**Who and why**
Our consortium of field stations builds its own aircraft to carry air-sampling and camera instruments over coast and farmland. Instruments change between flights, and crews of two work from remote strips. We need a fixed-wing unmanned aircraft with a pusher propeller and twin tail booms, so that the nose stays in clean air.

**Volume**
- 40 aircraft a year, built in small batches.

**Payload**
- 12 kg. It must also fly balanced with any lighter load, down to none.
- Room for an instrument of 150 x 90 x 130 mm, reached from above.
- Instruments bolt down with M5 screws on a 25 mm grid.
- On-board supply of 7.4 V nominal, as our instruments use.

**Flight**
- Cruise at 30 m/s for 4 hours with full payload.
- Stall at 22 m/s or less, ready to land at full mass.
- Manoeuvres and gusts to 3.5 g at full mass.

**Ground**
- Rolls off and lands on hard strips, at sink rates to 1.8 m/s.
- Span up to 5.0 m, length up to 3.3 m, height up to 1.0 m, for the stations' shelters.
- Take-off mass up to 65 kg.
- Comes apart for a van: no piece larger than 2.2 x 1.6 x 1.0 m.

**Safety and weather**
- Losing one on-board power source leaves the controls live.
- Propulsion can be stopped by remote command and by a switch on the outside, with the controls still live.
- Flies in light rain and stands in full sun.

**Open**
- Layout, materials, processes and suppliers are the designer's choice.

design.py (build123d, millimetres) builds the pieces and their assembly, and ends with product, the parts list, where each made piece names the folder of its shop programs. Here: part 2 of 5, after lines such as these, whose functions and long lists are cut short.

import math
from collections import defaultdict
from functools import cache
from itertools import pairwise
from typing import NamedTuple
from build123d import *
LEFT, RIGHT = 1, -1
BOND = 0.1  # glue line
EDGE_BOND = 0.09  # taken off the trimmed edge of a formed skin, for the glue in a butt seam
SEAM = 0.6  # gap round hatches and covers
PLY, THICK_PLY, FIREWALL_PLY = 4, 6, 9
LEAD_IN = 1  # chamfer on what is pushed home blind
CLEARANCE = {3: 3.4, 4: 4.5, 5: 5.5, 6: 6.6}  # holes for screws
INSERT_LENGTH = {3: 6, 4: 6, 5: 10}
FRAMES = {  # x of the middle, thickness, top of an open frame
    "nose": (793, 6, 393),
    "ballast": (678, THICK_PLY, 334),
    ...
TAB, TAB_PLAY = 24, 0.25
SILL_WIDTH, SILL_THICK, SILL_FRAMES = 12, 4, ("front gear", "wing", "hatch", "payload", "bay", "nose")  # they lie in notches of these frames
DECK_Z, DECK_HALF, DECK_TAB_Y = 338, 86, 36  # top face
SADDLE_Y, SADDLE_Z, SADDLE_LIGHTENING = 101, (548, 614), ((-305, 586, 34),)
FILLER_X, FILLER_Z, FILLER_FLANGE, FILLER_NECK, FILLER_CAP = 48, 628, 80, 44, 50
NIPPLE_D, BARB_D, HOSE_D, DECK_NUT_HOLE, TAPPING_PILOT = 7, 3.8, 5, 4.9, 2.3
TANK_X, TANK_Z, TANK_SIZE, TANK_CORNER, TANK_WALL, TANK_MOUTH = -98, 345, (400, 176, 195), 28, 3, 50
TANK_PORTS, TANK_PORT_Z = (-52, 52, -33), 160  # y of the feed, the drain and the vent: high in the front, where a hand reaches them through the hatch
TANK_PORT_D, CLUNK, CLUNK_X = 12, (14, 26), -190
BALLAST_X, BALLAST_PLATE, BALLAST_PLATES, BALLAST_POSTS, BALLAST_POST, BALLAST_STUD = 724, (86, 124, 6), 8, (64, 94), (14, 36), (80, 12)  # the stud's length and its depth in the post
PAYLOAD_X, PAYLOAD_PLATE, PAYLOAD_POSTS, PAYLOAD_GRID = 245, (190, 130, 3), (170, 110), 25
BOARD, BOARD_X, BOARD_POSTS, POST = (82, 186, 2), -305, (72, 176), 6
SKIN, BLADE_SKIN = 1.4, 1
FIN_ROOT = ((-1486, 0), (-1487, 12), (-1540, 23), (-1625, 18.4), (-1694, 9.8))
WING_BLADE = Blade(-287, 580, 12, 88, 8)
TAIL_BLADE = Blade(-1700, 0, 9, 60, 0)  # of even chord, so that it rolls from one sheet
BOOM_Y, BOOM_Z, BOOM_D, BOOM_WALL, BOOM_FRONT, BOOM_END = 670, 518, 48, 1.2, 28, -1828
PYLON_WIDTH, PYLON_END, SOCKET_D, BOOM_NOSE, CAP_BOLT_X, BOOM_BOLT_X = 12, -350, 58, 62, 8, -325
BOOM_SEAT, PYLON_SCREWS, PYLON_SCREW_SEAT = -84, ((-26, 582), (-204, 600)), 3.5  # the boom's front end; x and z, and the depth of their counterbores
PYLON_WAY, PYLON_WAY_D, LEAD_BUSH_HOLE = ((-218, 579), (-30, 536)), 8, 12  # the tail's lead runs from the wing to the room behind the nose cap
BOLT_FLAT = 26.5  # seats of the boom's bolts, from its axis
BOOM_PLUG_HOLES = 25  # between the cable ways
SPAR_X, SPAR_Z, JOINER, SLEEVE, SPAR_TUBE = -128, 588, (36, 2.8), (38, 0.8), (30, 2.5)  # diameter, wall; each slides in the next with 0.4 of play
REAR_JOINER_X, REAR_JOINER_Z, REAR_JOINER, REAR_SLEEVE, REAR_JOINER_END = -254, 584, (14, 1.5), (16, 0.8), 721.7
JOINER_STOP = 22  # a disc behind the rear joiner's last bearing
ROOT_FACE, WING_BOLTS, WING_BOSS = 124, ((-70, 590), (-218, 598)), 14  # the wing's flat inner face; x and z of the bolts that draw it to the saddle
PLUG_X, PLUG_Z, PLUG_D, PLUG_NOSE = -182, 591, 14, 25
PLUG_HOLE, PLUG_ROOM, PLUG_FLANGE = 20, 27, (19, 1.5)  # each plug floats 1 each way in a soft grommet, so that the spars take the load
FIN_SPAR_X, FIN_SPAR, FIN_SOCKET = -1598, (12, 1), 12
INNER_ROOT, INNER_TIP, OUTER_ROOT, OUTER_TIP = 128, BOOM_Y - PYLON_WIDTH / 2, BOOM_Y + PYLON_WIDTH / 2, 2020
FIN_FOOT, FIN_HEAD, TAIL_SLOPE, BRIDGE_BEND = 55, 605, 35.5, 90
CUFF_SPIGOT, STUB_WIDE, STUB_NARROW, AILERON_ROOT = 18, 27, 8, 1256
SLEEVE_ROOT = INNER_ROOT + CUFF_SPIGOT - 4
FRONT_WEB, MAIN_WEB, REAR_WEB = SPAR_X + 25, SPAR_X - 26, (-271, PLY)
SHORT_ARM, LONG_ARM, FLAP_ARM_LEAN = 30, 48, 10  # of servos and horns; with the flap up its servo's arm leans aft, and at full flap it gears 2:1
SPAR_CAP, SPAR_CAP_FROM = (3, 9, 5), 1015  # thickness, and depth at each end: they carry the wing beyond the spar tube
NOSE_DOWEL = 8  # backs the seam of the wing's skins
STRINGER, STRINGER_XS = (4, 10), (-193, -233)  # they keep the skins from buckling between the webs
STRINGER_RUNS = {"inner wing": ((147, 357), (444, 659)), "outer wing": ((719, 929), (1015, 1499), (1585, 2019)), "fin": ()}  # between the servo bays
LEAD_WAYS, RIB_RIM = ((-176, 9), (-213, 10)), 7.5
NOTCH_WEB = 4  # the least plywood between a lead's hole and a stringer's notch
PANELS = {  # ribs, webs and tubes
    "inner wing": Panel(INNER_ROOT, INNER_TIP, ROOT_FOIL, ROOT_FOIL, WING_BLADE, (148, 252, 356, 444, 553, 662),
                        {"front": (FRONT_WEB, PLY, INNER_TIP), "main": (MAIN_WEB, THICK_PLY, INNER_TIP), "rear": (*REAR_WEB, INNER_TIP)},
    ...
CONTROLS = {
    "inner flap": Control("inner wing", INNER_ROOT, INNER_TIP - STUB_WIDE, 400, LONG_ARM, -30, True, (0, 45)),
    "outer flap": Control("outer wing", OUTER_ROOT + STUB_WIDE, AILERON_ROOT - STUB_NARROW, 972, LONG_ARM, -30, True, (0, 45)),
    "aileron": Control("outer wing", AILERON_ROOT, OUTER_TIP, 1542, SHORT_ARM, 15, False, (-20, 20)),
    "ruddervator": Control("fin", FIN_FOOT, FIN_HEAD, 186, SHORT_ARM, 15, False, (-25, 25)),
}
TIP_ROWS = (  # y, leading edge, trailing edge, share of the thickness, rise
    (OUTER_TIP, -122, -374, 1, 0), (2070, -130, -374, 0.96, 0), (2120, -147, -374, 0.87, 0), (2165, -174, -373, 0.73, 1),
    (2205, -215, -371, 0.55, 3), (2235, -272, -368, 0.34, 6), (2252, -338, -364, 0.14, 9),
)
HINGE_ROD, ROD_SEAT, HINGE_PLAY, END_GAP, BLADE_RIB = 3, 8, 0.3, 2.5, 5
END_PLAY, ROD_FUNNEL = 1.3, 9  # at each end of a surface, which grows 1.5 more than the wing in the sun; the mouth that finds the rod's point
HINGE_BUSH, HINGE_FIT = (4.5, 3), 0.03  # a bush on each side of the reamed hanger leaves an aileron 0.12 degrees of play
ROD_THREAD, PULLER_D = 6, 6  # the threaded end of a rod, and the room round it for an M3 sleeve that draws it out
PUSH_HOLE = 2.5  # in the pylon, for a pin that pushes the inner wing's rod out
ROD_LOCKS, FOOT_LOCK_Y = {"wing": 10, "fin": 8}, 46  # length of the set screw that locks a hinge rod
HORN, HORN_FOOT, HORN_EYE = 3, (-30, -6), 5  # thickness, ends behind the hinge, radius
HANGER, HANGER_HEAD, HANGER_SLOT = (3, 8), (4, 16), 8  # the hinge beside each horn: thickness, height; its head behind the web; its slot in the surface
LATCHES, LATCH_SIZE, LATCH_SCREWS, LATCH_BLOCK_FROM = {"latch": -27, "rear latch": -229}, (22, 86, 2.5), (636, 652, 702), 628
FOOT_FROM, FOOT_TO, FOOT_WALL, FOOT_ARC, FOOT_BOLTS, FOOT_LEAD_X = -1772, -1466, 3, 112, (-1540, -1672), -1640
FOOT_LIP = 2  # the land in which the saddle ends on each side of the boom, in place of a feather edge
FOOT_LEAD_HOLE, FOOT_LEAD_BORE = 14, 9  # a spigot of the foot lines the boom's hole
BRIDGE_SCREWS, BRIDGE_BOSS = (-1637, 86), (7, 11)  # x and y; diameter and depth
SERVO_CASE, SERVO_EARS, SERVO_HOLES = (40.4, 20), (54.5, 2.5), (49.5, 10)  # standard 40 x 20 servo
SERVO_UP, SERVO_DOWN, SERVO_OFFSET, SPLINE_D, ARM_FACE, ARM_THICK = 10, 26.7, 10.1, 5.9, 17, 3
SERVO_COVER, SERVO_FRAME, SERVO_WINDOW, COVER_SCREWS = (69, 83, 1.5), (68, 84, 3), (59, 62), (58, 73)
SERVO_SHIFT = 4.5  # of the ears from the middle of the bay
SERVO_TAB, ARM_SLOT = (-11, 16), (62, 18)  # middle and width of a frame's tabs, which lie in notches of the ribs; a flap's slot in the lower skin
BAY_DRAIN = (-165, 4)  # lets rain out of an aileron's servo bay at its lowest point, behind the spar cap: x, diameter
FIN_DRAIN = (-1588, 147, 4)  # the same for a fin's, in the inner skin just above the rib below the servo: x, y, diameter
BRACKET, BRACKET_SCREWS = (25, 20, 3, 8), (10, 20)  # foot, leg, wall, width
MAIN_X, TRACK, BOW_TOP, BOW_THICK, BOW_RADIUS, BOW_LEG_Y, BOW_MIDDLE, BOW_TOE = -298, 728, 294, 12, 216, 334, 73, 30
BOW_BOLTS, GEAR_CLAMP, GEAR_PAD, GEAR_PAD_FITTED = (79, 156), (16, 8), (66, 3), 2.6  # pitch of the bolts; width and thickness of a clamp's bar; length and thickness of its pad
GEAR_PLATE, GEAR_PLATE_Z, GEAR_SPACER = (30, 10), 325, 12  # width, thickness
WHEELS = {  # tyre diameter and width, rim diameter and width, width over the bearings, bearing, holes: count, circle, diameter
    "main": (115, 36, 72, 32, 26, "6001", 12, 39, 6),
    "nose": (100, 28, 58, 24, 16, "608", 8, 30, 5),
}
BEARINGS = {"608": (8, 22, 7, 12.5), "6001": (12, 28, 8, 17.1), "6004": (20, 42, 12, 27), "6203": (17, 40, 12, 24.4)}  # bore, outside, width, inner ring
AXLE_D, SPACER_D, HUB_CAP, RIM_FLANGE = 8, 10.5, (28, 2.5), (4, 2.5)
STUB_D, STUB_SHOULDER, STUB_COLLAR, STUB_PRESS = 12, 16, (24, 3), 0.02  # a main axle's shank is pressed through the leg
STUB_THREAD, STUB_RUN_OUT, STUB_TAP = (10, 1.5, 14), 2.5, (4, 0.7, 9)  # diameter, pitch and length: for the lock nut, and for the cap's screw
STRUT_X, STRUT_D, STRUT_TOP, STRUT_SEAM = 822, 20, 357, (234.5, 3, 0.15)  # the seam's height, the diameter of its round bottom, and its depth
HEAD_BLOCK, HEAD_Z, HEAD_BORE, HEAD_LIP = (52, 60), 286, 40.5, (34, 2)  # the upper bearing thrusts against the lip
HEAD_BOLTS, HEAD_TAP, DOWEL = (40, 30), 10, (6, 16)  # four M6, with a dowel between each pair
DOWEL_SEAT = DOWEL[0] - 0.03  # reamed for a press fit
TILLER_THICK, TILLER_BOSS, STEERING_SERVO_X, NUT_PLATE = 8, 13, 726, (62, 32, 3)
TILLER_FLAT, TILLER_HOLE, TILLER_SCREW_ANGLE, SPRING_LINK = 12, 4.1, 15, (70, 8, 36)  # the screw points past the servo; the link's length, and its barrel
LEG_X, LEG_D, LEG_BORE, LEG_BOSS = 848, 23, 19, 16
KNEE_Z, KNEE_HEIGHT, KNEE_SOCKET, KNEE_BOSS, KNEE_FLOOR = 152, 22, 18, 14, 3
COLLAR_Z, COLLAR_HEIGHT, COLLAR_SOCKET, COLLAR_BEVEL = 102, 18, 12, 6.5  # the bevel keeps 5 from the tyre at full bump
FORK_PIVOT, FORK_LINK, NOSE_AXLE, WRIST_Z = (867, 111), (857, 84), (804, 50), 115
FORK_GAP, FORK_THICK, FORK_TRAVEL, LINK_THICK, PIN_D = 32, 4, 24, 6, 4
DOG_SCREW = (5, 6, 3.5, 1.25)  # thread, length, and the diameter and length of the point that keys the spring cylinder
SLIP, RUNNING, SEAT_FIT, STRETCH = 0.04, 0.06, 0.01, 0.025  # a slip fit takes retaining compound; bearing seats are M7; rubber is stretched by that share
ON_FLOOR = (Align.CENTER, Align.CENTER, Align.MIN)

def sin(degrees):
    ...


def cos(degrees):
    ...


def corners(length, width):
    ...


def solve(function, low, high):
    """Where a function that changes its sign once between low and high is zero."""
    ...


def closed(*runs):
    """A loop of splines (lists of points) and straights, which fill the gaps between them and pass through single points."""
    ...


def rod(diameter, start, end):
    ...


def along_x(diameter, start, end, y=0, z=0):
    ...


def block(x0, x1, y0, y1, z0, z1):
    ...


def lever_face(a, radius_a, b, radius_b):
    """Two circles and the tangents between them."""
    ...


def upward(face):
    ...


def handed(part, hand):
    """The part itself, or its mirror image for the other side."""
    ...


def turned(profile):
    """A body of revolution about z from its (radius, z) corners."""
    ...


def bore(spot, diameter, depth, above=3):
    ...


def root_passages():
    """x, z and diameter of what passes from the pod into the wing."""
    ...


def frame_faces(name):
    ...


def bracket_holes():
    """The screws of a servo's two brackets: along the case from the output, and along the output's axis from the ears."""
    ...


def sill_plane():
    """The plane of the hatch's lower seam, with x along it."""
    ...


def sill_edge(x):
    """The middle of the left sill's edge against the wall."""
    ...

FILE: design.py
def make_sill():
    start, end = frame_faces(SILL_FRAMES[0])[0], frame_faces(SILL_FRAMES[-1])[1]
    edge = [tuple(sill_plane().to_local_coords(sill_edge(start + (end - start) * k / 30)))[:2] for k in range(31)]
    with BuildPart() as sill:
        with BuildSketch():
            add(upward(Face(closed(edge, [(x, y - SILL_WIDTH) for x, y in reversed(edge)]))))
        extrude(amount=SILL_THICK / 2, both=True)
    return sill.part


def make_gear_plate():
    """Bridges the two gear frames over a clamp."""
    (width, thickness), length = GEAR_PLATE, frame_faces("front gear")[0] - frame_faces("rear gear")[1]
    with BuildPart() as plate:
        with BuildSketch():
            Rectangle(length, width)
            Rectangle(length + 2 * THICK_PLY, TAB)
        extrude(amount=thickness / 2, both=True)
        with GridLocations(BOW_BOLTS[0], 1, 2, 1):
            Hole(3)  # M6
    return plate.part


def make_ballast_plate():
    length, width, thickness = BALLAST_PLATE
    with BuildPart() as plate:
        with BuildSketch():
            RectangleRounded(length, width, 10)
            with Locations(*corners(*BALLAST_POSTS)):
                Circle(3.5, mode=Mode.SUBTRACT)
        extrude(amount=thickness / 2, both=True)
    return plate.part


def make_payload_plate():
    length, width, thickness = PAYLOAD_PLATE
    with BuildPart() as plate:
        with BuildSketch():
            RectangleRounded(length, width, 10)
            with Locations(*corners(*PAYLOAD_POSTS)):
                Circle(CLEARANCE[3] / 2, mode=Mode.SUBTRACT)
            with GridLocations(PAYLOAD_GRID, PAYLOAD_GRID, 6, 4):
                Circle(CLEARANCE[5] / 2, mode=Mode.SUBTRACT)
        extrude(amount=thickness / 2, both=True)
    return plate.part


def tank_body(wall=0):
    with BuildPart() as body:
        Box(*[size - 2 * wall for size in TANK_SIZE])
        fillet(body.edges(), TANK_CORNER - wall)
    return body.part


def tank_ports():
    return [Plane((TANK_SIZE[0] / 2, y, TANK_PORT_Z - TANK_SIZE[2] / 2), z_dir=(1, 0, 0)) for y in TANK_PORTS]


def tank_mouth():
    return Plane((FILLER_X - TANK_X, 0, TANK_SIZE[2] / 2))


def make_tank():
    outside, inside = tank_body(), tank_body(TANK_WALL)
    with BuildPart() as tank:
        add(outside)
        add(inside, mode=Mode.SUBTRACT)
        add([bore(tank_mouth(), TANK_MOUTH, 12), *(bore(port, TANK_PORT_D, 6) for port in tank_ports())], mode=Mode.SUBTRACT)
    return tank.part


def make_board():
    with BuildPart() as board:
        with BuildSketch():
            RectangleRounded(*BOARD[:2], 3)
            with Locations(*corners(*BOARD_POSTS)):
                Circle(1.6, mode=Mode.SUBTRACT)
        extrude(amount=BOARD[2])
    return board.part


# ======== Aerofoils


def bezier(points, t):
    while len(points) > 1:
        points = [a + (b - a) * t for a, b in pairwise(points)]
    return points[0]


def foil_point(name, y, t, upper, wall):
    """A point of one face of a panel's fixed part, a wall's thickness under the outside: t runs from the nose (0) back (1)."""
    panel, ends = PANELS[name], []
    for foil_ends in (panel.root_foil, panel.tip_foil):
        controls = [Vector(p) for p in foil_ends[not upper]]
        along = bezier([b - a for a, b in pairwise(controls)], t).normalized()
        normal = Vector(-along.Y, along.X) * (1 if upper else -1)
        way = Vector(normal.X * (t < 1), normal.Y * (t > 0))
        ends.append(bezier(controls, t) + way * (wall / way.dot(normal)))
    point = ends[0] + (ends[1] - ends[0]) * ((y - panel.root) / (panel.tip - panel.root))
    return Vector(point.X, y, point.Y)


def foil(name, y, wall=0.0):
    """The upper and the lower face at y, each from the nose back."""
    nose = foil_point(name, y, 0, True, wall)
    return [[nose, *(foil_point(name, y, k / 14, upper, wall) for k in range(1, 15))] for upper in (True, False)]


def foil_spot(name, x, y, upper=True, wall=0.0):
    """A plane on a panel's face, with z outward and x toward the nose."""
    t = solve(lambda t: foil_point(name, y, t, upper, wall).X - x, 0, 1)
    point = foil_point(name, y, t, upper, wall)
    forward = (foil_point(name, y, t - 1e-4, upper, wall) - point).normalized()
    return Plane(point, x_dir=forward, z_dir=Vector(-forward.Z, 0, forward.X) * (1 if upper else -1))


def foil_heights(name, x, y, wall):
    return [foil_spot(name, x, y, upper, wall).origin.Z for upper in (False, True)]


def wedge_angle(blade):
    return math.degrees(math.asin((blade.radius - BLADE_SKIN - BOND / 2) / blade.chord))


def blade_place(blade, y):
    return Pos(blade.x, y, blade.z) * Rot(0, -blade.droop, 0)


def trailing_edge(blade, y, wall=0.0):
    """The upper and the lower corner of the trailing edge, or of the room inside it."""
    chord = blade.chord - wall / sin(wedge_angle(blade))
    return [(blade_place(blade, y) * Pos(-chord, 0, side * BLADE_SKIN)).position for side in (1, -1)]


def whole_section(name, y, wall=0.0, move=lambda point: point):
    """The outline from the nose to the trailing edge."""
    upper, lower = foil(name, y, wall)
    top, bottom = trailing_edge(PANELS[name].blade, y, wall)
    return closed(*[[move(p) for p in run] for run in (upper, [top], [bottom], lower[::-1])])


def fixed_section(name, y, wall):
    upper, lower = foil(name, y, wall)
    return closed(upper, lower[::-1])


def spanwise(x, z, diameter, start, end):
    return rod(diameter, (x, start, z), (x, end, z))


def rod_seat(blade, start, end):
    return spanwise(blade.x, blade.z, HINGE_ROD + HINGE_PLAY, start, end)


def puller_room(blade, y, way):
    """Round a hinge rod's threaded end. Its floor is a funnel."""
    radius, depth = PULLER_D / 2, ROD_THREAD + 1
    return Plane((blade.x, y, blade.z), z_dir=(0, way, 0)) * turned([(0, -1), (radius, -1), (radius, depth), (0, depth + radius)])


def lock_hole(blade, y):
    """For the insert of the set screw under a hinge rod."""
    return rod(4, (blade.x, y, blade.z), (blade.x, y, blade.z - 20))


# ======== Wing and tail panels


def controls_of(name):
    return {key: control for key, control in CONTROLS.items() if control.panel == name}


def cover_place(control):
    """The middle of a servo cover's underside, with x toward the nose and z outward."""
    middle = PANELS[control.panel].cover_x
    rear, front = (foil_spot(control.panel, middle + side * SERVO_COVER[0] / 2, control.bay).origin for side in (-1, 1))
    forward = (front - rear).normalized()
    return Plane((rear + front) / 2, x_dir=forward, z_dir=(-forward.Z, 0, forward.X)).location * Pos(0, 0, 0.4 - SERVO_COVER[2])


def skin_windows(name, upper):
    """Openings in a skin, seen from above: servo bays on top, slots for the flaps' arms below."""
    windows = []
    for control in controls_of(name).values():
        if upper:
            windows.append((PANELS[name].cover_x, control.bay, SERVO_COVER[0] + 2 * SEAM, SERVO_COVER[1] + 2 * SEAM, 3.5))
        elif control.below:
            windows.append((PANELS[name].cover_x - 1, control.bay + SERVO_SHIFT + ARM_FACE + 2, *ARM_SLOT, 4))
    return windows


def skin_holes(name, upper):
    panel = PANELS[name]
    if upper and name != "fin":
        return [(spot, CLEARANCE[4]) for latch in LATCHES for spot in latch_screws(latch) if panel.root < spot.origin.Y < panel.tip]
    if name == "outer wing":
        x, diameter = BAY_DRAIN
        return [(foil_spot(name, x, CONTROLS["aileron"].bay, upper), diameter)]
    if name == "fin" and not upper:
        x, y, diameter = FIN_DRAIN
        return [(foil_spot(name, x, y, upper), diameter)]
    return []


@cache
def panel_skin(name, upper):
    panel = PANELS[name]
    sections = [closed(foil(name, y)[not upper], foil(name, y, SKIN)[not upper][::-1]) for y in (panel.root + EDGE_BOND, panel.tip - EDGE_BOND)]
    with BuildPart() as skin:
        add(Solid.make_loft(sections, ruled=True))
        split(bisect_by=Plane(foil(name, panel.root)[0][0], z_dir=(0, 0, 1 if upper else -1)).offset(EDGE_BOND))
        for x, y, length, width, radius in skin_windows(name, upper):
            with BuildSketch(Plane.XY.offset(panel.blade.z)):
                with Locations((x, y)):
                    RectangleRounded(length, width, radius)
            extrude(amount=60, both=True, mode=Mode.SUBTRACT)
        for spot, diameter in skin_holes(name, upper):
            add(bore(spot, diameter, 8), mode=Mode.SUBTRACT)
    return skin.part


def make_skin(name, upper, hand):
    return handed(panel_skin(name, upper), hand)


def lap_height(name):
    return PANELS[name].blade.z + 4 * (name != "fin")


def rib_name(name, y):
    if name == "inner wing":
        return "Inner wing end rib" if y == PANELS[name].ribs[-1] else "Inner wing rib"
    return f"{name.capitalize()} rib {'ABCDEFGHI'[PANELS[name].ribs.index(y)]}"


def nose_line(name, y):
    """The axis of the dowel in a wing's nose."""
    return foil_point(name, y, 0, True, SKIN + 2 * BOND) - Vector(NOSE_DOWEL / 2, 0, 0)


def dowel_ends(name):
    panel = PANELS[name]
    return [nose_line(name, y) for y in (panel.ribs[0] - 1, panel.ribs[-1] + 1)]


def dowel_length(name):
    start, end = dowel_ends(name)
    return round((end - start).length)


class Stringer(NamedTuple):
    """A strip along one of a skin's straight lines. Its plane lies on the skin at its inner end, with z along it and x into the wing."""
    start: float
    end: float
    upper: bool
    plane: Plane

    def at(self, y):
        return self.plane.origin + self.plane.z_dir * ((y - self.start) / self.plane.z_dir.Y)


@cache
def stringers(name):
    strips = []
    for start, end in STRINGER_RUNS[name]:
        for x in STRINGER_XS:
            for upper in (True, False):
                latched = upper and start < LATCH_BLOCK_FROM < end and abs(x - LATCHES["rear latch"]) < LATCH_SIZE[0]
                stop, middle = LATCH_BLOCK_FROM if latched else end, (start + end) / 2
                t = solve(lambda t: foil_point(name, middle, t, upper, SKIN + BOND).X - x, 0, 1)
                root, tip = (foil_point(name, y, t, upper, SKIN + BOND) for y in (start, stop))
                along, inward = (tip - root).normalized(), -foil_spot(name, x, middle, upper, SKIN + BOND).z_dir
                strips.append(Stringer(start, stop, upper, Plane(root, x_dir=inward - along * inward.dot(along), z_dir=along)))
    return strips


def make_stringer(length):
    """Its section lies about the z axis, with its depth along x."""
    with BuildPart() as strip:
        Box(*STRINGER[::-1], length, align=ON_FLOOR)
    return strip.part


def make_nose_dowel(name):
    with BuildPart() as dowel:
        Cylinder(NOSE_DOWEL / 2, dowel_length(name), align=ON_FLOOR)
    return dowel.part


SPAR_CAP_X = MAIN_WEB - (THICK_PLY + SPAR_CAP[0] + TAB_PLAY) / 2


def spar_cap_heights(y, upper):
    """A cap's edge against the skin, and its other edge."""
    thickness, root, tip = SPAR_CAP
    heights = [foil_heights("outer wing", SPAR_CAP_X + side * thickness / 2, y, SKIN + BOND)[upper] for side in (-1, 1)]
    depth = root + (tip - root) * (y - SPAR_CAP_FROM) / (OUTER_TIP - SPAR_CAP_FROM)
    return (min(heights), min(heights) - depth) if upper else (max(heights), max(heights) + depth)


def make_spar_cap(upper):
    """Bonded along the main web; the ribs are notched for it, so it runs unbroken. Its x and y are the panel's y and z."""
    stations = [SPAR_CAP_FROM + (OUTER_TIP - SPAR_CAP_FROM) * k / 6 for k in range(7)]
    outer, inner = ([(y, spar_cap_heights(y, upper)[k]) for y in stations] for k in (0, 1))
    with BuildPart() as cap:
        with BuildSketch():
            add(upward(Face(closed(outer, inner[::-1]))))
        extrude(amount=SPAR_CAP[0] / 2, both=True)
    return cap.part


def edge_notch(floor, outward, width):
    """A notch in a rib's edge, from the middle of its floor."""
    with Locations(Location((floor.X, floor.Z), math.degrees(math.atan2(outward.Z, outward.X)))):
        Rectangle(20, width + TAB_PLAY, align=(Align.MIN, Align.CENTER), mode=Mode.SUBTRACT)


def rib_notches(name, y):
    """The seats of the dowel, the stringers, the spar caps and the servo frames."""
    if name != "fin":
        nose = nose_line(name, y + PLY / 2)
        with Locations((nose.X, nose.Z)):
            Circle(NOSE_DOWEL / 2 + BOND, mode=Mode.SUBTRACT)
        with Locations((nose.X - NOSE_DOWEL / 4, nose.Z)):
            Rectangle(20, 60, align=(Align.MIN, Align.CENTER), mode=Mode.SUBTRACT)
    for strip in stringers(name):
        if strip.start - PLY / 2 < y < strip.end + PLY / 2:
            edge_notch(strip.at(y) + strip.plane.x_dir * (STRINGER[1] + BOND), -strip.plane.x_dir, STRINGER[0])
    if name == "outer wing" and y > SPAR_CAP_FROM:
        for way in (1, -1):
            edge_notch(Vector(SPAR_CAP_X, y, spar_cap_heights(y, way > 0)[1] - way * 1.5 * BOND), Vector(0, 0, way), SPAR_CAP[0])
    for control in controls_of(name).values():
        if abs(y - control.bay) < SERVO_FRAME[1] or rib_name(name, y) == "Inner wing rib":
            bay = Plane(cover_place(control))
            edge_notch(bay.from_local_coords((SERVO_TAB[0], 0, -SERVO_FRAME[2] - BOND / 2)), bay.z_dir, SERVO_TAB[1])


def make_rib(name, number):
    """Its x and y are the panel's x and z. It laps over the spar webs from above."""
    panel, wall = PANELS[name], SKIN + BOND / 2
    y = panel.ribs[number]
    narrow = y + PLY / 2
    upper, lower = ([(p.X, p.Z) for p in face] for face in foil(name, narrow, wall))

    def hole(x, largest=100):
        low, high = foil_heights(name, x, narrow, wall)
        return (x, (low + high) / 2), min((high - low) / 2 - RIB_RIM, largest)

    with BuildPart() as rib:
        with BuildSketch() as outline:
            add(upward(Face(closed(upper, lower[::-1]))))
            with Locations((panel.webs["rear"][0] - PLY / 2 - 50, panel.blade.z)):
                Rectangle(100, 100, mode=Mode.SUBTRACT)
            for x, thickness, end in panel.webs.values():
                if y < end:
                    with Locations((x, lap_height(name) - 50)):
                        Rectangle(thickness + TAB_PLAY, 100, mode=Mode.SUBTRACT)
            rib_notches(name, y)
            rounds = [((x, z), diameter / 2 + BOND) for x, z, diameter, end in panel.tubes if y < end]
            if abs(y - BOOM_Y) < PYLON_WIDTH:
                rounds.append(((PLUG_X, PLUG_Z), (PLUG_D + BOND if y < BOOM_Y else PLUG_HOLE) / 2))
                if y < BOOM_Y:
                    rounds += [(PYLON_WAY[0], LEAD_BUSH_HOLE / 2), *((screw, 2) for screw in PYLON_SCREWS)]  # M4
            else:
                notched, ways = outline.face().outer_wire(), [hole(*way) for way in panel.ways]
                rounds += [(centre, min(radius, math.floor(notched.distance_to(centre) - NOTCH_WEB))) for centre, radius in ways]
                for rear, front in panel.lightening:
                    add(lever_face(*hole(rear), *hole(front)), mode=Mode.SUBTRACT)
            for centre, radius in rounds:
                with Locations(centre):
                    Circle(radius, mode=Mode.SUBTRACT)
        extrude(amount=PLY / 2, both=True)
    return rib.part


def make_web(name, which):
    """A spar web. Its x and y are the panel's y and z."""
    panel = PANELS[name]
    x, thickness, end = panel.webs[which]
    start = panel.ribs[0] - PLY / 2
    top, bottom = [], []
    for k in range(7):
        y = start + (end - start) * k / 6
        lows, highs = zip(*(foil_heights(name, x + side * thickness / 2, y, SKIN + BOND) for side in (-1, 1)))
        top.append((y, min(highs)))
        bottom.append((y, max(lows)))
    with BuildPart() as web:
        with BuildSketch():
            add(upward(Face(closed(bottom, top[::-1]))))
            with Locations(*[(y, lap_height(name) + 50) for y in panel.ribs if y < end]):
                Rectangle(PLY + TAB_PLAY, 100, mode=Mode.SUBTRACT)
            if which == "rear":
                with Locations(*[(hanger_y(control), panel.blade.z) for control in controls_of(name).values()]):
                    Rectangle(*[size + TAB_PLAY for size in HANGER], mode=Mode.SUBTRACT)
        extrude(amount=thickness / 2, both=True)
    return web.part


def make_joiner_stop():
    with BuildPart() as stop:
        Cylinder(JOINER_STOP / 2, PLY)
    return stop.part


def make_stub(width):
    """A fixed length of the wing's trailing edge, which carries the hinge rod."""
    spar = REAR_WEB[0] - PLY / 2
    upper, lower = (face[-1] for face in foil("outer wing", OUTER_ROOT))
    low, high = foil_heights("outer wing", spar, AILERON_ROOT, SKIN + 2 * BOND)
    top, bottom = trailing_edge(WING_BLADE, 0)
    step = SKIN + 3 * BOND
    with BuildPart() as stub:
        with BuildSketch(Plane.XZ):
            Polygon((spar, low), (spar, high), (upper.X - BOND, upper.Z - step), (upper.X - BOND, upper.Z), (top.X, top.Z),
                    (bottom.X, bottom.Z), (lower.X - BOND, lower.Z), (lower.X - BOND, lower.Z + step), align=None)
        extrude(amount=width / 2, both=True)
        add(rod_seat(WING_BLADE, -width, width), mode=Mode.SUBTRACT)
        if width == STUB_WIDE:
            add([lock_hole(WING_BLADE, 0), *(puller_room(WING_BLADE, -way * width / 2, way) for way in (1, -1))], mode=Mode.SUBTRACT)
    return stub.part


@cache
def root_cuff():
    """Closes the inner wing. Two bosses reach in to the saddle, with inserts for the wing's bolts."""
    name, saddle = "inner wing", SADDLE_Y + THICK_PLY / 2
    with BuildPart() as pocket:
        extrude(Face(fixed_section(name, INNER_ROOT + 2, 5)), amount=CUFF_SPIGOT, dir=(0, 1, 0))
        add([spanwise(x, z, diameter + 8, 100, 160) for x, z, diameter in (*root_passages(), (PLUG_X, PLUG_Z, PLUG_ROOM - 2))], mode=Mode.SUBTRACT)
        add([block(SPAR_X - 12, SPAR_X + 12, 100, 160, 500, 700), block(-300, REAR_JOINER_X, 100, 160, 500, 700)], mode=Mode.SUBTRACT)
    with BuildPart() as cuff:
        extrude(Face(whole_section(name, INNER_ROOT)), amount=INNER_ROOT - ROOT_FACE, dir=(0, -1, 0))
        add([spanwise(*bolt, WING_BOSS, saddle, ROOT_FACE) for bolt in WING_BOLTS])
        extrude(Face(fixed_section(name, INNER_ROOT, SKIN + BOND)), amount=CUFF_SPIGOT, dir=(0, 1, 0))
        add(block(-300, REAR_WEB[0] - PLY / 2, INNER_ROOT, 160, 500, 700), mode=Mode.SUBTRACT)
        add(pocket.part, mode=Mode.SUBTRACT)
        for x, z, (sleeve, wall) in ((SPAR_X, SPAR_Z, SLEEVE), (REAR_JOINER_X, REAR_JOINER_Z, REAR_SLEEVE)):
            add([spanwise(x, z, sleeve - 2 * wall, 60, 160), spanwise(x, z, sleeve + 2 * BOND, SLEEVE_ROOT, 160)], mode=Mode.SUBTRACT)
        add([spanwise(PLUG_X, PLUG_Z, PLUG_HOLE, 60, 160), rod_seat(WING_BLADE, 60, 160)], mode=Mode.SUBTRACT)
        add([spanwise(PLUG_X, PLUG_Z, PLUG_ROOM, *ends) for ends in ((60, INNER_ROOT), (INNER_ROOT + PLY, 160))], mode=Mode.SUBTRACT)
        add([spanwise(*bolt, 6, saddle, saddle + INSERT_LENGTH[5] + 3) for bolt in WING_BOLTS], mode=Mode.SUBTRACT)
    return cuff.part


def make_root_cuff(hand):
    return handed(root_cuff(), hand)

@cache
def wing_tip():
    def section(row, wall):
        y, nose, tail, share, rise = row
        _, root_nose, root_tail, *_ = TIP_ROWS[0]
        stretch, level = (nose - tail) / (root_nose - root_tail), WING_BLADE.z - 10
        return whole_section("outer wing", OUTER_TIP, wall / share, lambda p: Vector(nose + (p.X - root_nose) * stretch, y, level + (p.Z - level) * share + rise))

    with BuildPart() as room:
        add(Solid.make_loft([section(row, 1.8) for row in TIP_ROWS[:5]]))
        add(block(-400, 0, OUTER_TIP - 1, OUTER_TIP + 2, 500, 700), mode=Mode.SUBTRACT)
        add(spanwise(WING_BLADE.x, WING_BLADE.z, 9, OUTER_TIP, OUTER_TIP + ROD_SEAT + 2), mode=Mode.SUBTRACT)
    with BuildPart() as tip:
        add(Solid.make_loft([section(row, 0) for row in TIP_ROWS]))
        add(room.part, mode=Mode.SUBTRACT)
        add([spanwise(x, 585, 16, OUTER_TIP - 1, OUTER_TIP + 3) for x, _ in LEAD_WAYS], mode=Mode.SUBTRACT)
        add(rod_seat(WING_BLADE, OUTER_TIP - 1, OUTER_TIP + ROD_SEAT), mode=Mode.SUBTRACT)
    return tip.part


def make_wing_tip(hand):
    return handed(wing_tip(), hand)


def make_latch(which, hand):
    """A strap that ties the outer wing to the inner one across the pylon."""
    width, length, thickness = LATCH_SIZE
    plane = foil_spot("inner wing", LATCHES[which], BOOM_Y)
    stations = (("inner wing", BOOM_Y - length), ("outer wing", OUTER_ROOT), ("outer wing", BOOM_Y + length))
    with BuildPart() as latch:
        with BuildSketch(plane):
            RectangleRounded(width, length, 7)
        extrude(amount=12, both=True)
        split(bisect_by=plane.offset(thickness), keep=Keep.BOTTOM)
        add(Solid.make_loft([fixed_section(name, y, -BOND / 2) for name, y in stations], ruled=True), mode=Mode.SUBTRACT)
        add([bore(spot, CLEARANCE[4], 10, 5) for spot in latch_screws(which)], mode=Mode.SUBTRACT)
    return handed(latch.part, hand)


def latch_screws(which):
    plane = foil_spot("inner wing", LATCHES[which], BOOM_Y)
    return [plane.shift_origin(plane.origin + Vector(0, y - BOOM_Y, 0)) for y in LATCH_SCREWS]


def make_latch_block(name, which, hand):
    """A hard point under the skin, with inserts for the latch's screws."""
    panel = PANELS[name]
    start, end = (LATCH_BLOCK_FROM, panel.tip - PLY) if name == "inner wing" else (panel.root + PLY, panel.ribs[1] - PLY / 2)
    plane = foil_spot("inner wing", LATCHES[which], (start + end) / 2)
    with BuildPart() as hard_point:
        add(Solid.make_loft([fixed_section(name, y, SKIN + BOND) for y in (start, end)], ruled=True))
        with Locations(plane):
            Box(LATCH_SIZE[0] - 6, 100, 30, mode=Mode.INTERSECT)
        add([bore(spot, 5, 13) for spot in latch_screws(which) if start < spot.origin.Y < end], mode=Mode.SUBTRACT)
    return handed(hard_point.part, hand)


def make_pylon():
    """A rib that is screwed to the inner wing's end, with the socket of the boom under it. It lies about y = 0 and serves either side."""
    half = PYLON_WIDTH / 2
    with BuildPart() as neck:
        with BuildSketch(Plane.YZ.offset(PYLON_END)):
            with BuildLine():
                for side in (LEFT, RIGHT):
                    Line((side * half, WING_BLADE.z - 8), (side * half, BOOM_Z + 43))
                    RadiusArc((side * half, BOOM_Z + 43), (side * 17, BOOM_Z + 23), -side * 24)
                Line((-half, WING_BLADE.z - 8), (half, WING_BLADE.z - 8))
                Line((-17, BOOM_Z + 23), (17, BOOM_Z + 23))
            make_face()
        extrude(amount=BOOM_FRONT - PYLON_END)
        with BuildSketch(Plane.XZ):
            with BuildLine():
                Polyline((-6, WING_BLADE.z - 6), (40, WING_BLADE.z - 6), (40, BOOM_Z + 20), (24, BOOM_Z + 20), (24, BOOM_Z + 26))
                RadiusArc((24, BOOM_Z + 26), (-6, WING_BLADE.z - 6), 36)
            make_face()
        extrude(amount=30, both=True, mode=Mode.SUBTRACT)
    with BuildPart() as pylon:
        extrude(Face(whole_section("inner wing", -half)), amount=PYLON_WIDTH, dir=(0, 1, 0))
        split(bisect_by=Plane.YZ.offset(PYLON_END))
        add(neck.part)
        add(rod(SOCKET_D, (PYLON_END, 0, BOOM_Z), (BOOM_FRONT, 0, BOOM_Z)))
        add([along_x(BOOM_D + 3 * BOND, PYLON_END - 1, BOOM_SEAT, 0, BOOM_Z), along_x(BOOM_D - 2 * BOOM_WALL, BOOM_SEAT, BOOM_FRONT + 1, 0, BOOM_Z)], mode=Mode.SUBTRACT)
        chamfer(pylon.edges().filter_by(GeomType.CIRCLE).filter_by(lambda edge: math.isclose(edge.radius, (BOOM_D + 3 * BOND) / 2)).sort_by(Axis.X)[0], LEAD_IN)
        holes = (SPAR_X, SPAR_Z, JOINER[0] + 2 * BOND), (REAR_JOINER_X, REAR_JOINER_Z, REAR_JOINER[0] + 2 * BOND), (PLUG_X, PLUG_Z, PLUG_ROOM), (*PYLON_WAY[0], 16), (-62, 589, 34)
        add([spanwise(*hole, -half - 1, half + 1) for hole in (*holes, (WING_BLADE.x, WING_BLADE.z, PUSH_HOLE))], mode=Mode.SUBTRACT)
        add(rod(PYLON_WAY_D, *[(x, 0, z) for x, z in PYLON_WAY]), mode=Mode.SUBTRACT)
        for screw in PYLON_SCREWS:
            add(spanwise(*screw, CLEARANCE[4], -half, half), mode=Mode.SUBTRACT)
            add([spanwise(*screw, LARGE_WASHER_M4[0] + 1, side * (half - PYLON_SCREW_SEAT), side * half) for side in (LEFT, RIGHT)], mode=Mode.SUBTRACT)
        for x in (CAP_BOLT_X, BOOM_BOLT_X):
            add(spanwise(x, BOOM_Z, CLEARANCE[5], -40, 40), mode=Mode.SUBTRACT)
            add([spanwise(x, BOOM_Z, 12, side * BOLT_FLAT, side * 40) for side in (LEFT, RIGHT)], mode=Mode.SUBTRACT)
    return pylon.part


def boom_holes(side):
    """x, direction, diameter and whether it goes right through, about the boom's axis."""
    to_fin = Vector(0, -side * cos(TAIL_SLOPE), sin(TAIL_SLOPE))
    return [(BOOM_BOLT_X, Vector(0, 1, 0), CLEARANCE[5], True), *((x, to_fin, CLEARANCE[5], True) for x in FOOT_BOLTS), (FOOT_LEAD_X, to_fin, FOOT_LEAD_HOLE, False)]


def make_boom(side):
    with BuildPart() as boom:
        with BuildSketch(Plane.YZ.offset(BOOM_END)):
            Circle(BOOM_D / 2)
            Circle(BOOM_D / 2 - BOOM_WALL, mode=Mode.SUBTRACT)
        extrude(amount=BOOM_SEAT - BOOM_END)
        for x, way, diameter, through in boom_holes(side):
            add(rod(diameter, Vector(x, 0, 0) + way * BOOM_D, Vector(x, 0, 0) - way * BOOM_D * through), mode=Mode.SUBTRACT)
    return boom.part


BOOM_SPIGOT = BOOM_D - 2 * BOOM_WALL - 2 * BOND


def make_boom_cap(diameter, length, spigot, bolt=None):
    """A hollow dome on a spigot: glued into the boom, or with more play and bolted into the pylon."""
    radius = BOOM_SPIGOT / 2 - (0.3 if bolt else 0)
    hollow = radius - 3
    with BuildPart() as cap:
        with BuildSketch(Plane.XZ):
            Ellipse(diameter / 2, length)
            Ellipse(hollow, length - 3, mode=Mode.SUBTRACT)
            Rectangle(diameter, length + 1, align=Align.MIN, mode=Mode.INTERSECT)
            Polygon((hollow, 0), (hollow, -spigot), (radius - 1, -spigot), (radius, 1 - spigot), (radius, 0), align=None)
        revolve(axis=Axis.Z)
        if bolt:
            add(spanwise(0, -bolt, CLEARANCE[5], -diameter, diameter), mode=Mode.SUBTRACT)
    return cap.part


def make_boom_plug():
    """Keeps a bolt from crushing the boom; the tail lead passes beside the bolt."""
    with BuildPart() as plug:
        Cylinder(BOOM_SPIGOT / 2, 16)
        chamfer(plug.edges().filter_by(GeomType.CIRCLE), 0.8)
        with GridLocations(BOOM_PLUG_HOLES, 1, 2, 1):
            Hole(7)
        add(spanwise(0, 0, CLEARANCE[5], -BOOM_D, BOOM_D), mode=Mode.SUBTRACT)
    return plug.part


@cache
def fin_foot():
    """Sits on the boom, whose axis is x here, and carries a fin."""
    def section(y, ahead, fatter):
        nose, tail = FIN_ROOT[0][0], TAIL_BLADE.x - TAIL_BLADE.chord
        return whole_section("fin", FIN_FOOT, 0, lambda p: Vector(p.X + ahead * (p.X - tail) / (nose - tail), y, p.Z * fatter))

    radius = BOOM_D / 2 + BOND / 2
    with BuildPart() as saddle:
        add(rod(2 * (radius + FOOT_WALL), (FOOT_FROM, 0, 0), (FOOT_TO, 0, 0)))
        with BuildSketch(Plane.XZ):
            with Locations(((FOOT_FROM + FOOT_TO) / 2, 0)):
                RectangleRounded(FOOT_TO - FOOT_FROM - 1, 2 * (radius * sin(FOOT_ARC / 2) + FOOT_LIP), 20)
        extrude(amount=-BOOM_D, mode=Mode.INTERSECT)
        split(bisect_by=Plane.ZX.offset(radius * cos(FOOT_ARC / 2)))
    with BuildPart() as pocket:
        extrude(Face(fixed_section("fin", FIN_FOOT + 1, 3)), amount=FIN_FOOT + 1 - radius - FOOT_WALL - 1, dir=(0, -1, 0))
        add([block(x - 8, x + 8, 0, 60, -30, 30) for x in (*FOOT_BOLTS, FIN_SPAR_X)], mode=Mode.SUBTRACT)
        add(block(-1720, FOOT_BOLTS[1], 0, 60, -30, 30), mode=Mode.SUBTRACT)
    with BuildPart() as foot:
        add(Solid.make_loft([section(15, 15, 1.14), section(36, 5, 1.04), section(FIN_FOOT, 0, 1)]))
        add(saddle.part)
        add(rod(2 * radius, (FOOT_FROM - 5, 0, 0), (FOOT_TO + 5, 0, 0)), mode=Mode.SUBTRACT)
        add(pocket.part, mode=Mode.SUBTRACT)
        add([spanwise(x, 0, 6, 0, radius + 14) for x in FOOT_BOLTS], mode=Mode.SUBTRACT)
        add(spanwise(FOOT_LEAD_X, 0, FOOT_LEAD_HOLE - 0.6, radius - 4, radius + 1))
        add([spanwise(FOOT_LEAD_X, 0, FOOT_LEAD_BORE, 0, 40), spanwise(FIN_SPAR_X, 0, FIN_SPAR[0] + 2 * BOND, FIN_FOOT - 2 * FIN_SOCKET, 60)], mode=Mode.SUBTRACT)
        add([rod_seat(TAIL_BLADE, 0, 60), puller_room(TAIL_BLADE, radius, 1), lock_hole(TAIL_BLADE, FOOT_LOCK_Y)], mode=Mode.SUBTRACT)
    return foot.part


def make_fin_foot(hand):
    return handed(fin_foot(), hand)


def fin_place():
    """The right fin's own axes: y runs up the panel from the boom's axis, z points out of its outer face."""
    return Pos(0, -BOOM_Y, BOOM_Z) * Rot(TAIL_SLOPE, 0, 0)


def bridge_pivot():
    return (fin_place() * Pos(0, FIN_HEAD, -BRIDGE_BEND)).position


def bridge_screw(side):
    x, y = BRIDGE_SCREWS
    spot = foil_spot("fin", x, FIN_HEAD)
    return Plane((x, side * y, bridge_pivot().Z + BRIDGE_BEND + spot.origin.Z), z_dir=spot.z_dir)


def make_tail_bridge():
    pivot = bridge_pivot()
    bend = Axis(pivot, (-1, 0, 0))

    def half(wall, start):
        face = fin_place() * Face(whole_section("fin", FIN_HEAD, wall))
        with BuildPart() as body:
            revolve(face.rotate(bend, start), bend, TAIL_SLOPE - start)
            extrude(face.rotate(bend, TAIL_SLOPE), amount=-pivot.Y, dir=(0, 1, 0))
        return body.part

    with BuildPart() as room:
        add(half(1.6, 1.5))
        add(fin_place() * spanwise(FIN_SPAR_X, 0, FIN_SPAR[0] + 5, FIN_HEAD, FIN_HEAD + FIN_SOCKET + 2), mode=Mode.SUBTRACT)
        add(fin_place() * spanwise(TAIL_BLADE.x, 0, 8, FIN_HEAD, FIN_HEAD + ROD_SEAT + 2), mode=Mode.SUBTRACT)
        add(bore(bridge_screw(RIGHT), *BRIDGE_BOSS), mode=Mode.SUBTRACT)
    with BuildPart() as bridge:
        add(half(0, 0))
        add(room.part, mode=Mode.SUBTRACT)
        holes = [spanwise(FIN_SPAR_X, 0, FIN_SPAR[0] + 2 * BOND, FIN_HEAD - 1, FIN_HEAD + FIN_SOCKET), rod_seat(TAIL_BLADE, FIN_HEAD - 1, FIN_HEAD + ROD_SEAT)]
        holes += [spanwise(x, 0, 12, FIN_HEAD - 1, FIN_HEAD + 5) for x in PANELS["fin"].lightening[0]]
        add([*(fin_place() * hole for hole in holes), bore(bridge_screw(RIGHT), TAPPING_PILOT, BRIDGE_BOSS[1] + 1)], mode=Mode.SUBTRACT)
        mirror(about=Plane.XZ)
    return bridge.part


# ======== Control surfaces. The hinge axis is y and the trailing edge points to -x.


def blade_height(blade, x, wall=0.0):
    """Half the thickness at x behind the hinge, a wall under the outside."""
    angle = wedge_angle(blade)
    return (blade.radius - wall + x * sin(angle)) / cos(angle)


def blade_leg(blade, radius):
    """Where a face leaves the round nose, and where it ends."""
    angle = wedge_angle(blade)
    start = Vector(-radius * sin(angle), radius * cos(angle))
    return start, start - Vector(cos(angle), sin(angle)) * (blade.chord * cos(angle))


def surface_length(control):
    return control.tip - control.root - 2 * END_GAP


def horn_y(control):
    """The middle of the horn, from the surface's inner end."""
    return control.bay + SERVO_SHIFT + ARM_FACE - HORN / 2 - control.root - END_GAP


def hanger_y(control):
    """The middle of the hinge beside the horn, along the panel."""
    return control.root + END_GAP + horn_y(control) - HORN / 2 - BLADE_RIB - HANGER_SLOT / 2


def hanger_sweep(control):
    """The angles from the surface's nose, upward, between which its slot clears the hanger over the whole travel."""
    blade = PANELS[control.panel].blade
    half = round(math.degrees(math.asin(HANGER[1] / 2 / (blade.radius - BLADE_SKIN)))) + 5
    return -blade.droop - control.travel[1] - half, -blade.droop - control.travel[0] + half


def make_hanger(name):
    """A T that passes through the rear web from the front. Its x and y are the panel's x and z, from the hinge axis."""
    panel, (thickness, height) = PANELS[name], HANGER
    reach = panel.webs["rear"][0] + PLY / 2 - panel.blade.x
    with BuildPart() as hanger:
        with BuildSketch():
            Circle(height / 2)
            Rectangle(reach, height, align=(Align.MIN, Align.CENTER))
            with Locations((reach, 0)):
                Rectangle(*HANGER_HEAD, align=(Align.MIN, Align.CENTER))
            Circle((HINGE_ROD + HINGE_FIT) / 2, mode=Mode.SUBTRACT)
        extrude(amount=thickness / 2, both=True)
    return hanger.part


def make_surface(key, hand):
    """One sheet, rolled round the nose and solvent-welded at the trailing edge."""
    control = CONTROLS[key]
    blade = PANELS[control.panel].blade
    with BuildPart() as surface:
        with BuildSketch(Plane.XZ):
            with BuildLine():
                ends = []
                for radius in (blade.radius, blade.radius - BLADE_SKIN):
                    start, end = blade_leg(blade, radius)
                    Line(end, start)
                    ThreePointArc(start, (radius, 0), (start.X, -start.Y))
                    Line((start.X, -start.Y), (end.X, -end.Y))
                    ends.append(end)
                for side in (1, -1):
                    Line(*[(end.X, side * end.Y) for end in ends])
            make_face()
        extrude(amount=-surface_length(control))
        side, middle = -1 if control.below else 1, sum(HORN_FOOT) / 2
        with Locations(Location((middle, horn_y(control), side * blade_height(blade, middle, BLADE_SKIN / 2)), (0, -side * wedge_angle(blade), 0))):
            Box(HORN_FOOT[1] - HORN_FOOT[0] + 1, HORN + 2 * BOND, 3, mode=Mode.SUBTRACT)
        low, high = hanger_sweep(control)
        with BuildSketch(Plane.XZ.offset(control.root + END_GAP - hanger_y(control))):
            Polygon((0, 0), *[(2 * blade.radius * cos(angle), 2 * blade.radius * sin(angle)) for angle in (low, (low + high) / 2, high)], align=None)
        extrude(amount=HANGER_SLOT / 2, both=True, mode=Mode.SUBTRACT)
    return handed(surface.part, hand)


def make_surface_rib(blade, bushed=False):
    """Closes a surface and is its bearing on the hinge rod, which a funnel leads in from either side. Beside the hanger it holds a bush."""
    wall, way, mouth = BLADE_SKIN + BOND, (HINGE_ROD + HINGE_PLAY) / 2, ROD_FUNNEL / 2
    start, _ = blade_leg(blade, blade.radius - wall)
    tail = -blade.chord * 0.9
    with BuildPart() as rib:
        with BuildSketch(Plane.XZ):
            with BuildLine():
                ThreePointArc(start, (blade.radius - wall, 0), (start.X, -start.Y))
                Polyline(start, (tail, blade_height(blade, tail, wall)), (tail, -blade_height(blade, tail, wall)), (start.X, -start.Y))
            make_face()
        extrude(amount=-BLADE_RIB)
        add(spanwise(0, 0, 8, END_PLAY - END_GAP, 0))
        with BuildSketch():
            Polygon((0, -END_GAP), (way + END_PLAY + 0.6, -END_GAP), (way, END_PLAY + 0.6 - END_GAP), (way, BLADE_RIB + way - mouth), (mouth, BLADE_RIB), (0, BLADE_RIB), align=None)
        revolve(axis=Axis.Y, mode=Mode.SUBTRACT)
        if bushed:
            add(spanwise(0, 0, HINGE_BUSH[0], -END_GAP, END_PLAY - END_GAP + HINGE_BUSH[1]), mode=Mode.SUBTRACT)
    return rib.part


def make_horn(key):
    """Its x and y are the surface's x and the way out of its skin; its foot reaches the far skin."""
    control = CONTROLS[key]
    blade = PANELS[control.panel].blade
    eye = Vector(sin(control.lean), cos(control.lean)) * control.lever
    rear, front = (Vector(x, blade_height(blade, x) + 0.5) for x in HORN_FOOT)

    def tangent(point, side):
        reach = point - eye
        return eye + reach.normalized().rotate(Axis.Z, side * math.degrees(math.acos(HORN_EYE / reach.length))) * HORN_EYE

    with BuildPart() as horn:
        with BuildSketch():
            with BuildLine():
                Polyline(tangent(rear, -1), rear, *[(x, -blade_height(blade, x, BLADE_SKIN + BOND)) for x in HORN_FOOT], front, tangent(front, 1))
                ThreePointArc(tangent(front, 1), eye + (eye - (rear + front) / 2).normalized() * HORN_EYE, tangent(rear, -1))
            make_face()
            with Locations(eye):
                Circle(1.6, mode=Mode.SUBTRACT)
        extrude(amount=HORN / 2, both=True)
    return horn.part


def hinge_rod_ends(name):
    """With its set screw slackened, a rod comes out to free the surfaces: the inner wing's is pushed through the pylon, the others are drawn by their threads."""
    panel = PANELS[name]
    return {"inner wing": (ROOT_FACE - 0.4, panel.tip), "outer wing": (panel.root, panel.tip + ROD_SEAT - 0.2), "fin": (BOOM_D / 2 + 0.1, panel.tip + ROD_SEAT - 0.2)}[name]


def make_hinge_rod(name):
    start, end = hinge_rod_ends(name)
    with BuildPart() as hinge_rod:
        Cylinder(HINGE_ROD / 2, end - start, align=ON_FLOOR)
        chamfer(hinge_rod.edges().filter_by(GeomType.CIRCLE), LEAD_IN)
    return hinge_rod.part


# ======== Servo bays. x points to the nose and y along the span.


def make_servo_cover(slotted):
    with BuildPart() as cover:
        with BuildSketch():
            RectangleRounded(*SERVO_COVER[:2], 3)
            with Locations(*corners(*COVER_SCREWS), *[(x + SERVO_OFFSET, y + SERVO_SHIFT) for x, y in bracket_holes()]):
                Circle(CLEARANCE[3] / 2, mode=Mode.SUBTRACT)
            if slotted:
                with Locations((SERVO_OFFSET, SERVO_SHIFT + ARM_FACE - ARM_THICK / 2)):
                    SlotOverall(36, 6, mode=Mode.SUBTRACT)
        extrude(amount=SERVO_COVER[2] / 2, both=True)
    return cover.part


def make_servo_frame():
    with BuildPart() as frame:
        with BuildSketch():
            RectangleRounded(*SERVO_FRAME[:2], 4)
            with Locations((SERVO_TAB[0], 0)):
                Rectangle(SERVO_TAB[1], SERVO_FRAME[1] + 2 * PLY)
            RectangleRounded(*SERVO_WINDOW, 2, mode=Mode.SUBTRACT)
        extrude(amount=SERVO_FRAME[2] / 2, both=True)
        with Locations(*corners(*COVER_SCREWS)):
            Hole(1.5)  # M3
    return frame.part


def make_servo_bracket():
    """A slice of angle: its foot lies along x, its leg along z."""
    foot, leg, wall, width = BRACKET
    with BuildPart() as bracket:
        with BuildSketch(Plane.XZ):
            Polygon((0, 0), (foot, 0), (foot, wall), (wall, wall), (wall, leg), (0, leg), align=None)
        extrude(amount=width / 2, both=True)
        add([rod(3, (x, 0, 0), (x, 0, wall)) for x in BRACKET_SCREWS], mode=Mode.SUBTRACT)  # M3
        add([rod(3, (0, 0, z), (wall, 0, z)) for z in bracket_ear_heights()], mode=Mode.SUBTRACT)  # M3
    return bracket.part


def bracket_ear_heights():
    return [(SERVO_CASE[1] + side * SERVO_HOLES[1]) / 2 for side in (-1, 1)]


# ======== Landing gear


BOW_FLAT, BOW_ARC = BOW_LEG_Y - BOW_RADIUS, math.pi / 2 * BOW_RADIUS
BOW_REACH = BOW_FLAT + BOW_ARC + BOW_TOP - BOW_THICK / 2 - BOW_RADIUS - WHEELS["main"][0] / 2  # along the strip, from its middle to an axle


def bow_width(along):
    return BOW_MIDDLE + (BOW_TOE - BOW_MIDDLE) * along / BOW_REACH


def make_gear_clamp():
    width, thickness = GEAR_CLAMP
    with BuildPart() as bar:
        with BuildSketch():
            SlotCenterToCenter(BOW_BOLTS[0], width)
        extrude(amount=thickness / 2, both=True)
        with GridLocations(BOW_BOLTS[0], 1, 2, 1):
            Hole(CLEARANCE[6] / 2)
    return bar.part


def make_gear_bow():
    """One strip, rolled down at each side. It tapers evenly from its middle, which is too wide to pass the clamps' spacers. It lies about x = 0."""
    centre = Vector(0, BOW_FLAT, BOW_TOP - BOW_THICK / 2 - BOW_RADIUS)
    axle, shoulder, ankle = WHEELS["main"][0] / 2, bow_width(BOW_FLAT) / 2, bow_width(BOW_FLAT + BOW_ARC) / 2
    sections = []
    for k in range(7):
        way = Vector(0, sin(15 * k), cos(15 * k))
        sections.append(Plane(centre + way * BOW_RADIUS, x_dir=(1, 0, 0), z_dir=Vector(1, 0, 0).cross(way)) * Face.make_rect(bow_width(BOW_FLAT + BOW_ARC * k / 6), BOW_THICK))
    with BuildPart() as bow:
        loft(sections)
        with BuildSketch(Plane.XY.offset(BOW_TOP)):
            Polygon((-BOW_MIDDLE / 2, 0), (BOW_MIDDLE / 2, 0), (shoulder, BOW_FLAT), (-shoulder, BOW_FLAT), align=None)
        extrude(amount=-BOW_THICK)
        with BuildSketch(Plane.XZ.offset(-BOW_LEG_Y)):
            Polygon((-BOW_TOE / 2, axle), (BOW_TOE / 2, axle), (ankle, centre.Z), (-ankle, centre.Z), align=None)
            with Locations((0, axle)):
                Circle(BOW_TOE / 2)
                Circle(STUB_D / 2, mode=Mode.SUBTRACT)
        extrude(amount=BOW_THICK / 2, both=True)
        mirror(about=Plane.XZ)
    return bow.part


def hub_profile(kind):
    """Half of a hub's section, from the middle of its bore out over one face to the middle of the tyre's seat."""
    _, _, rim, width, core, bearing, *_ = WHEELS[kind]
    _, outside, depth, _ = BEARINGS[bearing]
    flange, lip = RIM_FLANGE
    seat, r = rim / 2 - flange, (outside - SEAT_FIT) / 2
    return [(r - 1.5, 0), (r - 1.5, core / 2 - depth), (r, core / 2 - depth), (r, core / 2 - 0.4), (r + 0.4, core / 2), (seat - 6, core / 2), (seat - 1.5, width / 2),
            (rim / 2 - 0.5, width / 2), (rim / 2, width / 2 - 0.5), (rim / 2, width / 2 - lip), (seat, width / 2 - lip), (seat, 0)]


def make_hub(kind):
    count, circle, diameter = WHEELS[kind][6:]
    half = hub_profile(kind)[1:-1]
    disc = turned([*half, *[(r, -z) for r, z in reversed(half)]])
    with BuildPart() as hub:
        add(disc)
        with PolarLocations(circle / 2, count):
            Hole(diameter / 2)
    return hub.part


def make_tyre(kind):
    diameter, width, rim, rim_width, *_ = WHEELS[kind]
    (flange, lip), rim = RIM_FLANGE, rim * (1 - STRETCH)
    with BuildPart() as tyre:
        with BuildSketch(Plane.XZ) as section:
            with Locations(((diameter + rim) / 4, 0)):
                Rectangle((diameter - rim) / 2, width)
            fillet(section.vertices().group_by(Axis.X)[-1], width * 0.42)
            chamfer(section.vertices().group_by(Axis.X)[0], (width - rim_width) / 2)
            with Locations((rim / 2 - flange / 2, 0)):
                Rectangle(flange, rim_width - 2 * lip)
            with Locations(*[(diameter / 2 - abs(k) * width / 60, k * width / 5.5) for k in (-1, 0, 1)]):
                Rectangle(3, 1.2, mode=Mode.SUBTRACT)  # tread
        revolve(axis=Axis.Z)
    return tyre.part


def axle_profile():
    """The main wheel's stub axle, from its threaded end outward. Its collar lies on the leg's face at z = 0."""
    (major, _, length), (collar, thickness), core = STUB_THREAD, STUB_COLLAR, WHEELS["main"][4]
    shoulder, shank = (TRACK - core) / 2 - BOW_LEG_Y - BOW_THICK / 2, 0.5 - BOW_THICK
    start, end, pressed = shank - STUB_RUN_OUT - length, shoulder + core - 0.3, (STUB_D + STUB_PRESS) / 2
    return [(major / 2 - 1, start), (major / 2, start + 1), (major / 2, shank), (pressed - 0.4, shank), (pressed, shank + 0.4), (pressed, 0), (collar / 2, 0), (collar / 2, thickness),
            (STUB_SHOULDER / 2, shoulder - 2), (STUB_SHOULDER / 2, shoulder), (STUB_D / 2, shoulder), (STUB_D / 2, end - 0.4), (STUB_D / 2 - 0.4, end)]


def make_stub_axle():
    profile = axle_profile()
    (tap, pitch, depth), start, end = STUB_TAP, profile[0][1], profile[-1][1]
    blank = turned([(0, start), *profile, (0, end)])
    with BuildPart() as axle:
        add(blank)
        add([rod(tap, (0, 0, end), (0, 0, end - depth)), rod(tap - pitch, (0, 0, end), (0, 0, end - depth - 3))], mode=Mode.SUBTRACT)
    return axle.part


def hub_cap_profile():
    diameter, thickness = HUB_CAP
    return [(STUB_SHOULDER / 2, 0), (STUB_SHOULDER / 2, 0.8), (diameter / 2, 0.8), (diameter / 2, thickness)]


def make_hub_cap():
    return turned([(CLEARANCE[4] / 2, 0), *hub_cap_profile(), (CLEARANCE[4] / 2, HUB_CAP[1])])


TILLER_Z = DECK_Z + ARM_FACE - TILLER_THICK / 2
STRUT_FOOT, STRUT_SHOULDER = KNEE_Z + KNEE_FLOOR, HEAD_Z + HEAD_BLOCK[1] - HEAD_LIP[1] - BEARINGS["6203"][2]
SPACERS = {  # outside, bore, length
    "Main spacer": (STUB_SHOULDER, STUB_D + 0.1, WHEELS["main"][4] - 2 * BEARINGS["6001"][2]),
    "Bearing spacer": (SPACER_D, AXLE_D + 0.1, WHEELS["nose"][4] - 2 * BEARINGS["608"][2]),
    "Fork spacer": (SPACER_D, AXLE_D + 0.1, (FORK_GAP - WHEELS["nose"][4]) / 2),
    "Strut spacer": (22, BEARINGS["6203"][0] + 0.5, TILLER_Z - TILLER_THICK / 2 - STRUT_SHOULDER - BEARINGS["6203"][2]),
    "Gear spacer": (GEAR_SPACER, CLEARANCE[6], GEAR_PLATE_Z - BOW_TOP - GEAR_PAD_FITTED - GEAR_CLAMP[1]),
    "Clamp spacer": (GEAR_SPACER, CLEARANCE[6], BOW_THICK + 2 * GEAR_PAD_FITTED),
}


def strut_profile():
    """It is only skimmed to a slip fit in the knee and the lower bearing. Its one shoulder lies under the upper bearing, where it hardly bends."""
    bar, slip, journal = STRUT_D / 2, (STRUT_D - SLIP) / 2, BEARINGS["6203"][0] / 2
    return [(slip - 0.5, STRUT_FOOT), (slip, STRUT_FOOT + 0.5), (slip, KNEE_Z + KNEE_HEIGHT), (bar, KNEE_Z + KNEE_HEIGHT + 1), (bar, HEAD_Z - 2), (slip, HEAD_Z - 1),
            (slip, STRUT_SHOULDER - 0.5), (slip - 0.5, STRUT_SHOULDER), (journal, STRUT_SHOULDER), (journal, STRUT_TOP - 0.5), (journal - 0.5, STRUT_TOP)]


KNEE_PIN_Z = KNEE_Z + KNEE_HEIGHT / 2
TILLER_SCREW = Vector(-cos(TILLER_SCREW_ANGLE), -sin(TILLER_SCREW_ANGLE), 0)  # from the strut's axis to the screw's head


def make_strut():
    blank = turned([(0, STRUT_FOOT), *strut_profile(), (0, STRUT_TOP)])
    (height, round_d, depth), tiller = STRUT_SEAM, Vector(0, 0, TILLER_Z)
    with BuildPart() as strut:
        add(blank)
        with Locations((0, 0, height)):
            Torus((STRUT_D + round_d) / 2 - depth, round_d / 2, mode=Mode.SUBTRACT)
        add([spanwise(0, KNEE_PIN_Z, PIN_D, -20, 20), rod(4, tiller - TILLER_SCREW * 20, tiller + TILLER_SCREW * 20)], mode=Mode.SUBTRACT)  # M4
    return strut.part


def head_dowels():
    return [(side * HEAD_BOLTS[0] / 2, HEAD_BLOCK[1] / 2 - 6) for side in (LEFT, RIGHT)]


def head_bolts():
    return [(y, z + way * HEAD_BOLTS[1] / 2) for y, z in head_dowels() for way in (-1, 1)]


def head_bores():
    """Diameter and depth of each step, from below: the lower bearing's seat, the passage, the upper bearing's seat and the lip."""
    (_, lower, lower_width, _), (_, upper, upper_width, _), shoulder = BEARINGS["6004"], BEARINGS["6203"], STRUT_SHOULDER - HEAD_Z
    return [(lower - SEAT_FIT, lower_width), (HEAD_BORE, shoulder), (upper - SEAT_FIT, shoulder + upper_width), (HEAD_LIP[0], HEAD_BLOCK[1])]


DOWEL_DEPTH = DOWEL[1] - FRAMES["nose"][1]


def make_steering_head():
    side, height = HEAD_BLOCK
    face = -side / 2
    with BuildPart() as head:
        Box(side, side, height, align=ON_FLOOR)
        for diameter, depth in head_bores():
            Cylinder(diameter / 2, depth, align=ON_FLOOR, mode=Mode.SUBTRACT)
        chamfer(head.edges().filter_by(GeomType.CIRCLE).sort_by(Axis.Z)[0], 0.4)
        for y, z in head_bolts():
            add([along_x(6, face, face + HEAD_TAP, y, z), along_x(5, face, face + HEAD_TAP + 2.5, y, z)], mode=Mode.SUBTRACT)  # M6
        add([along_x(DOWEL_SEAT, face, face + DOWEL_DEPTH + 2, y, z) for y, z in head_dowels()], mode=Mode.SUBTRACT)
    return head.part


def tiller_screw():
    """The way from the tiller's axis to its screw's head, in the tiller's own axes."""
    return Vector(TILLER_SCREW.Y, -TILLER_SCREW.X, 0)


def make_tiller():
    """The steering arm; it points along x. One screw through its side draws it against the strut, and so holds the leg in."""
    with BuildPart() as tiller:
        with BuildSketch():
            add(lever_face((0, 0), TILLER_BOSS, (SHORT_ARM, 0), 6))
        extrude(amount=TILLER_THICK / 2, both=True)
        split(bisect_by=Plane(tiller_screw() * TILLER_FLAT, z_dir=-tiller_screw()))
        Hole((BEARINGS["6203"][0] + RUNNING) / 2)
        with Locations((SHORT_ARM, 0)):
            Hole(1.5)  # M3
        add(rod(TILLER_HOLE, (0, 0, 0), tiller_screw() * 20), mode=Mode.SUBTRACT)
    return tiller.part


def knee_face():
    return lever_face((0, 0), KNEE_BOSS, (LEG_X - STRUT_X, 0), LEG_BOSS)


def make_knee():
    """Sets the spring cylinder ahead of the strut, whose axis is z here."""
    reach = LEG_X - STRUT_X
    with BuildPart() as knee:
        extrude(knee_face(), amount=KNEE_HEIGHT, dir=(0, 0, 1))
        add([rod(STRUT_D, (0, 0, KNEE_FLOOR), (0, 0, KNEE_HEIGHT)), rod(LEG_D, (reach, 0, 0), (reach, 0, KNEE_SOCKET))], mode=Mode.SUBTRACT)
        add(spanwise(0, KNEE_HEIGHT / 2, PIN_D, -20, 20), mode=Mode.SUBTRACT)
        add(spanwise(reach, KNEE_SOCKET / 2, DOG_SCREW[0], -20, 20), mode=Mode.SUBTRACT)  # M5
    return knee.part


LEG_FLOOR, LEG_ROOF = COLLAR_Z + COLLAR_HEIGHT - COLLAR_SOCKET, KNEE_Z + KNEE_SOCKET
LEG_KEYS = (WRIST_Z, KNEE_Z + KNEE_SOCKET / 2)  # height of each pair of dog-point screws


def leg_tube_profile():
    radius, length = (LEG_D - SLIP) / 2, LEG_ROOF - LEG_FLOOR
    return [(radius - 0.4, 0), (radius, 0.4), (radius, length - 0.4), (radius - 0.4, length)]


def leg_tube_holes():
    return [(z - LEG_FLOOR, round(DOG_SCREW[2] + 0.1, 1)) for z in LEG_KEYS]
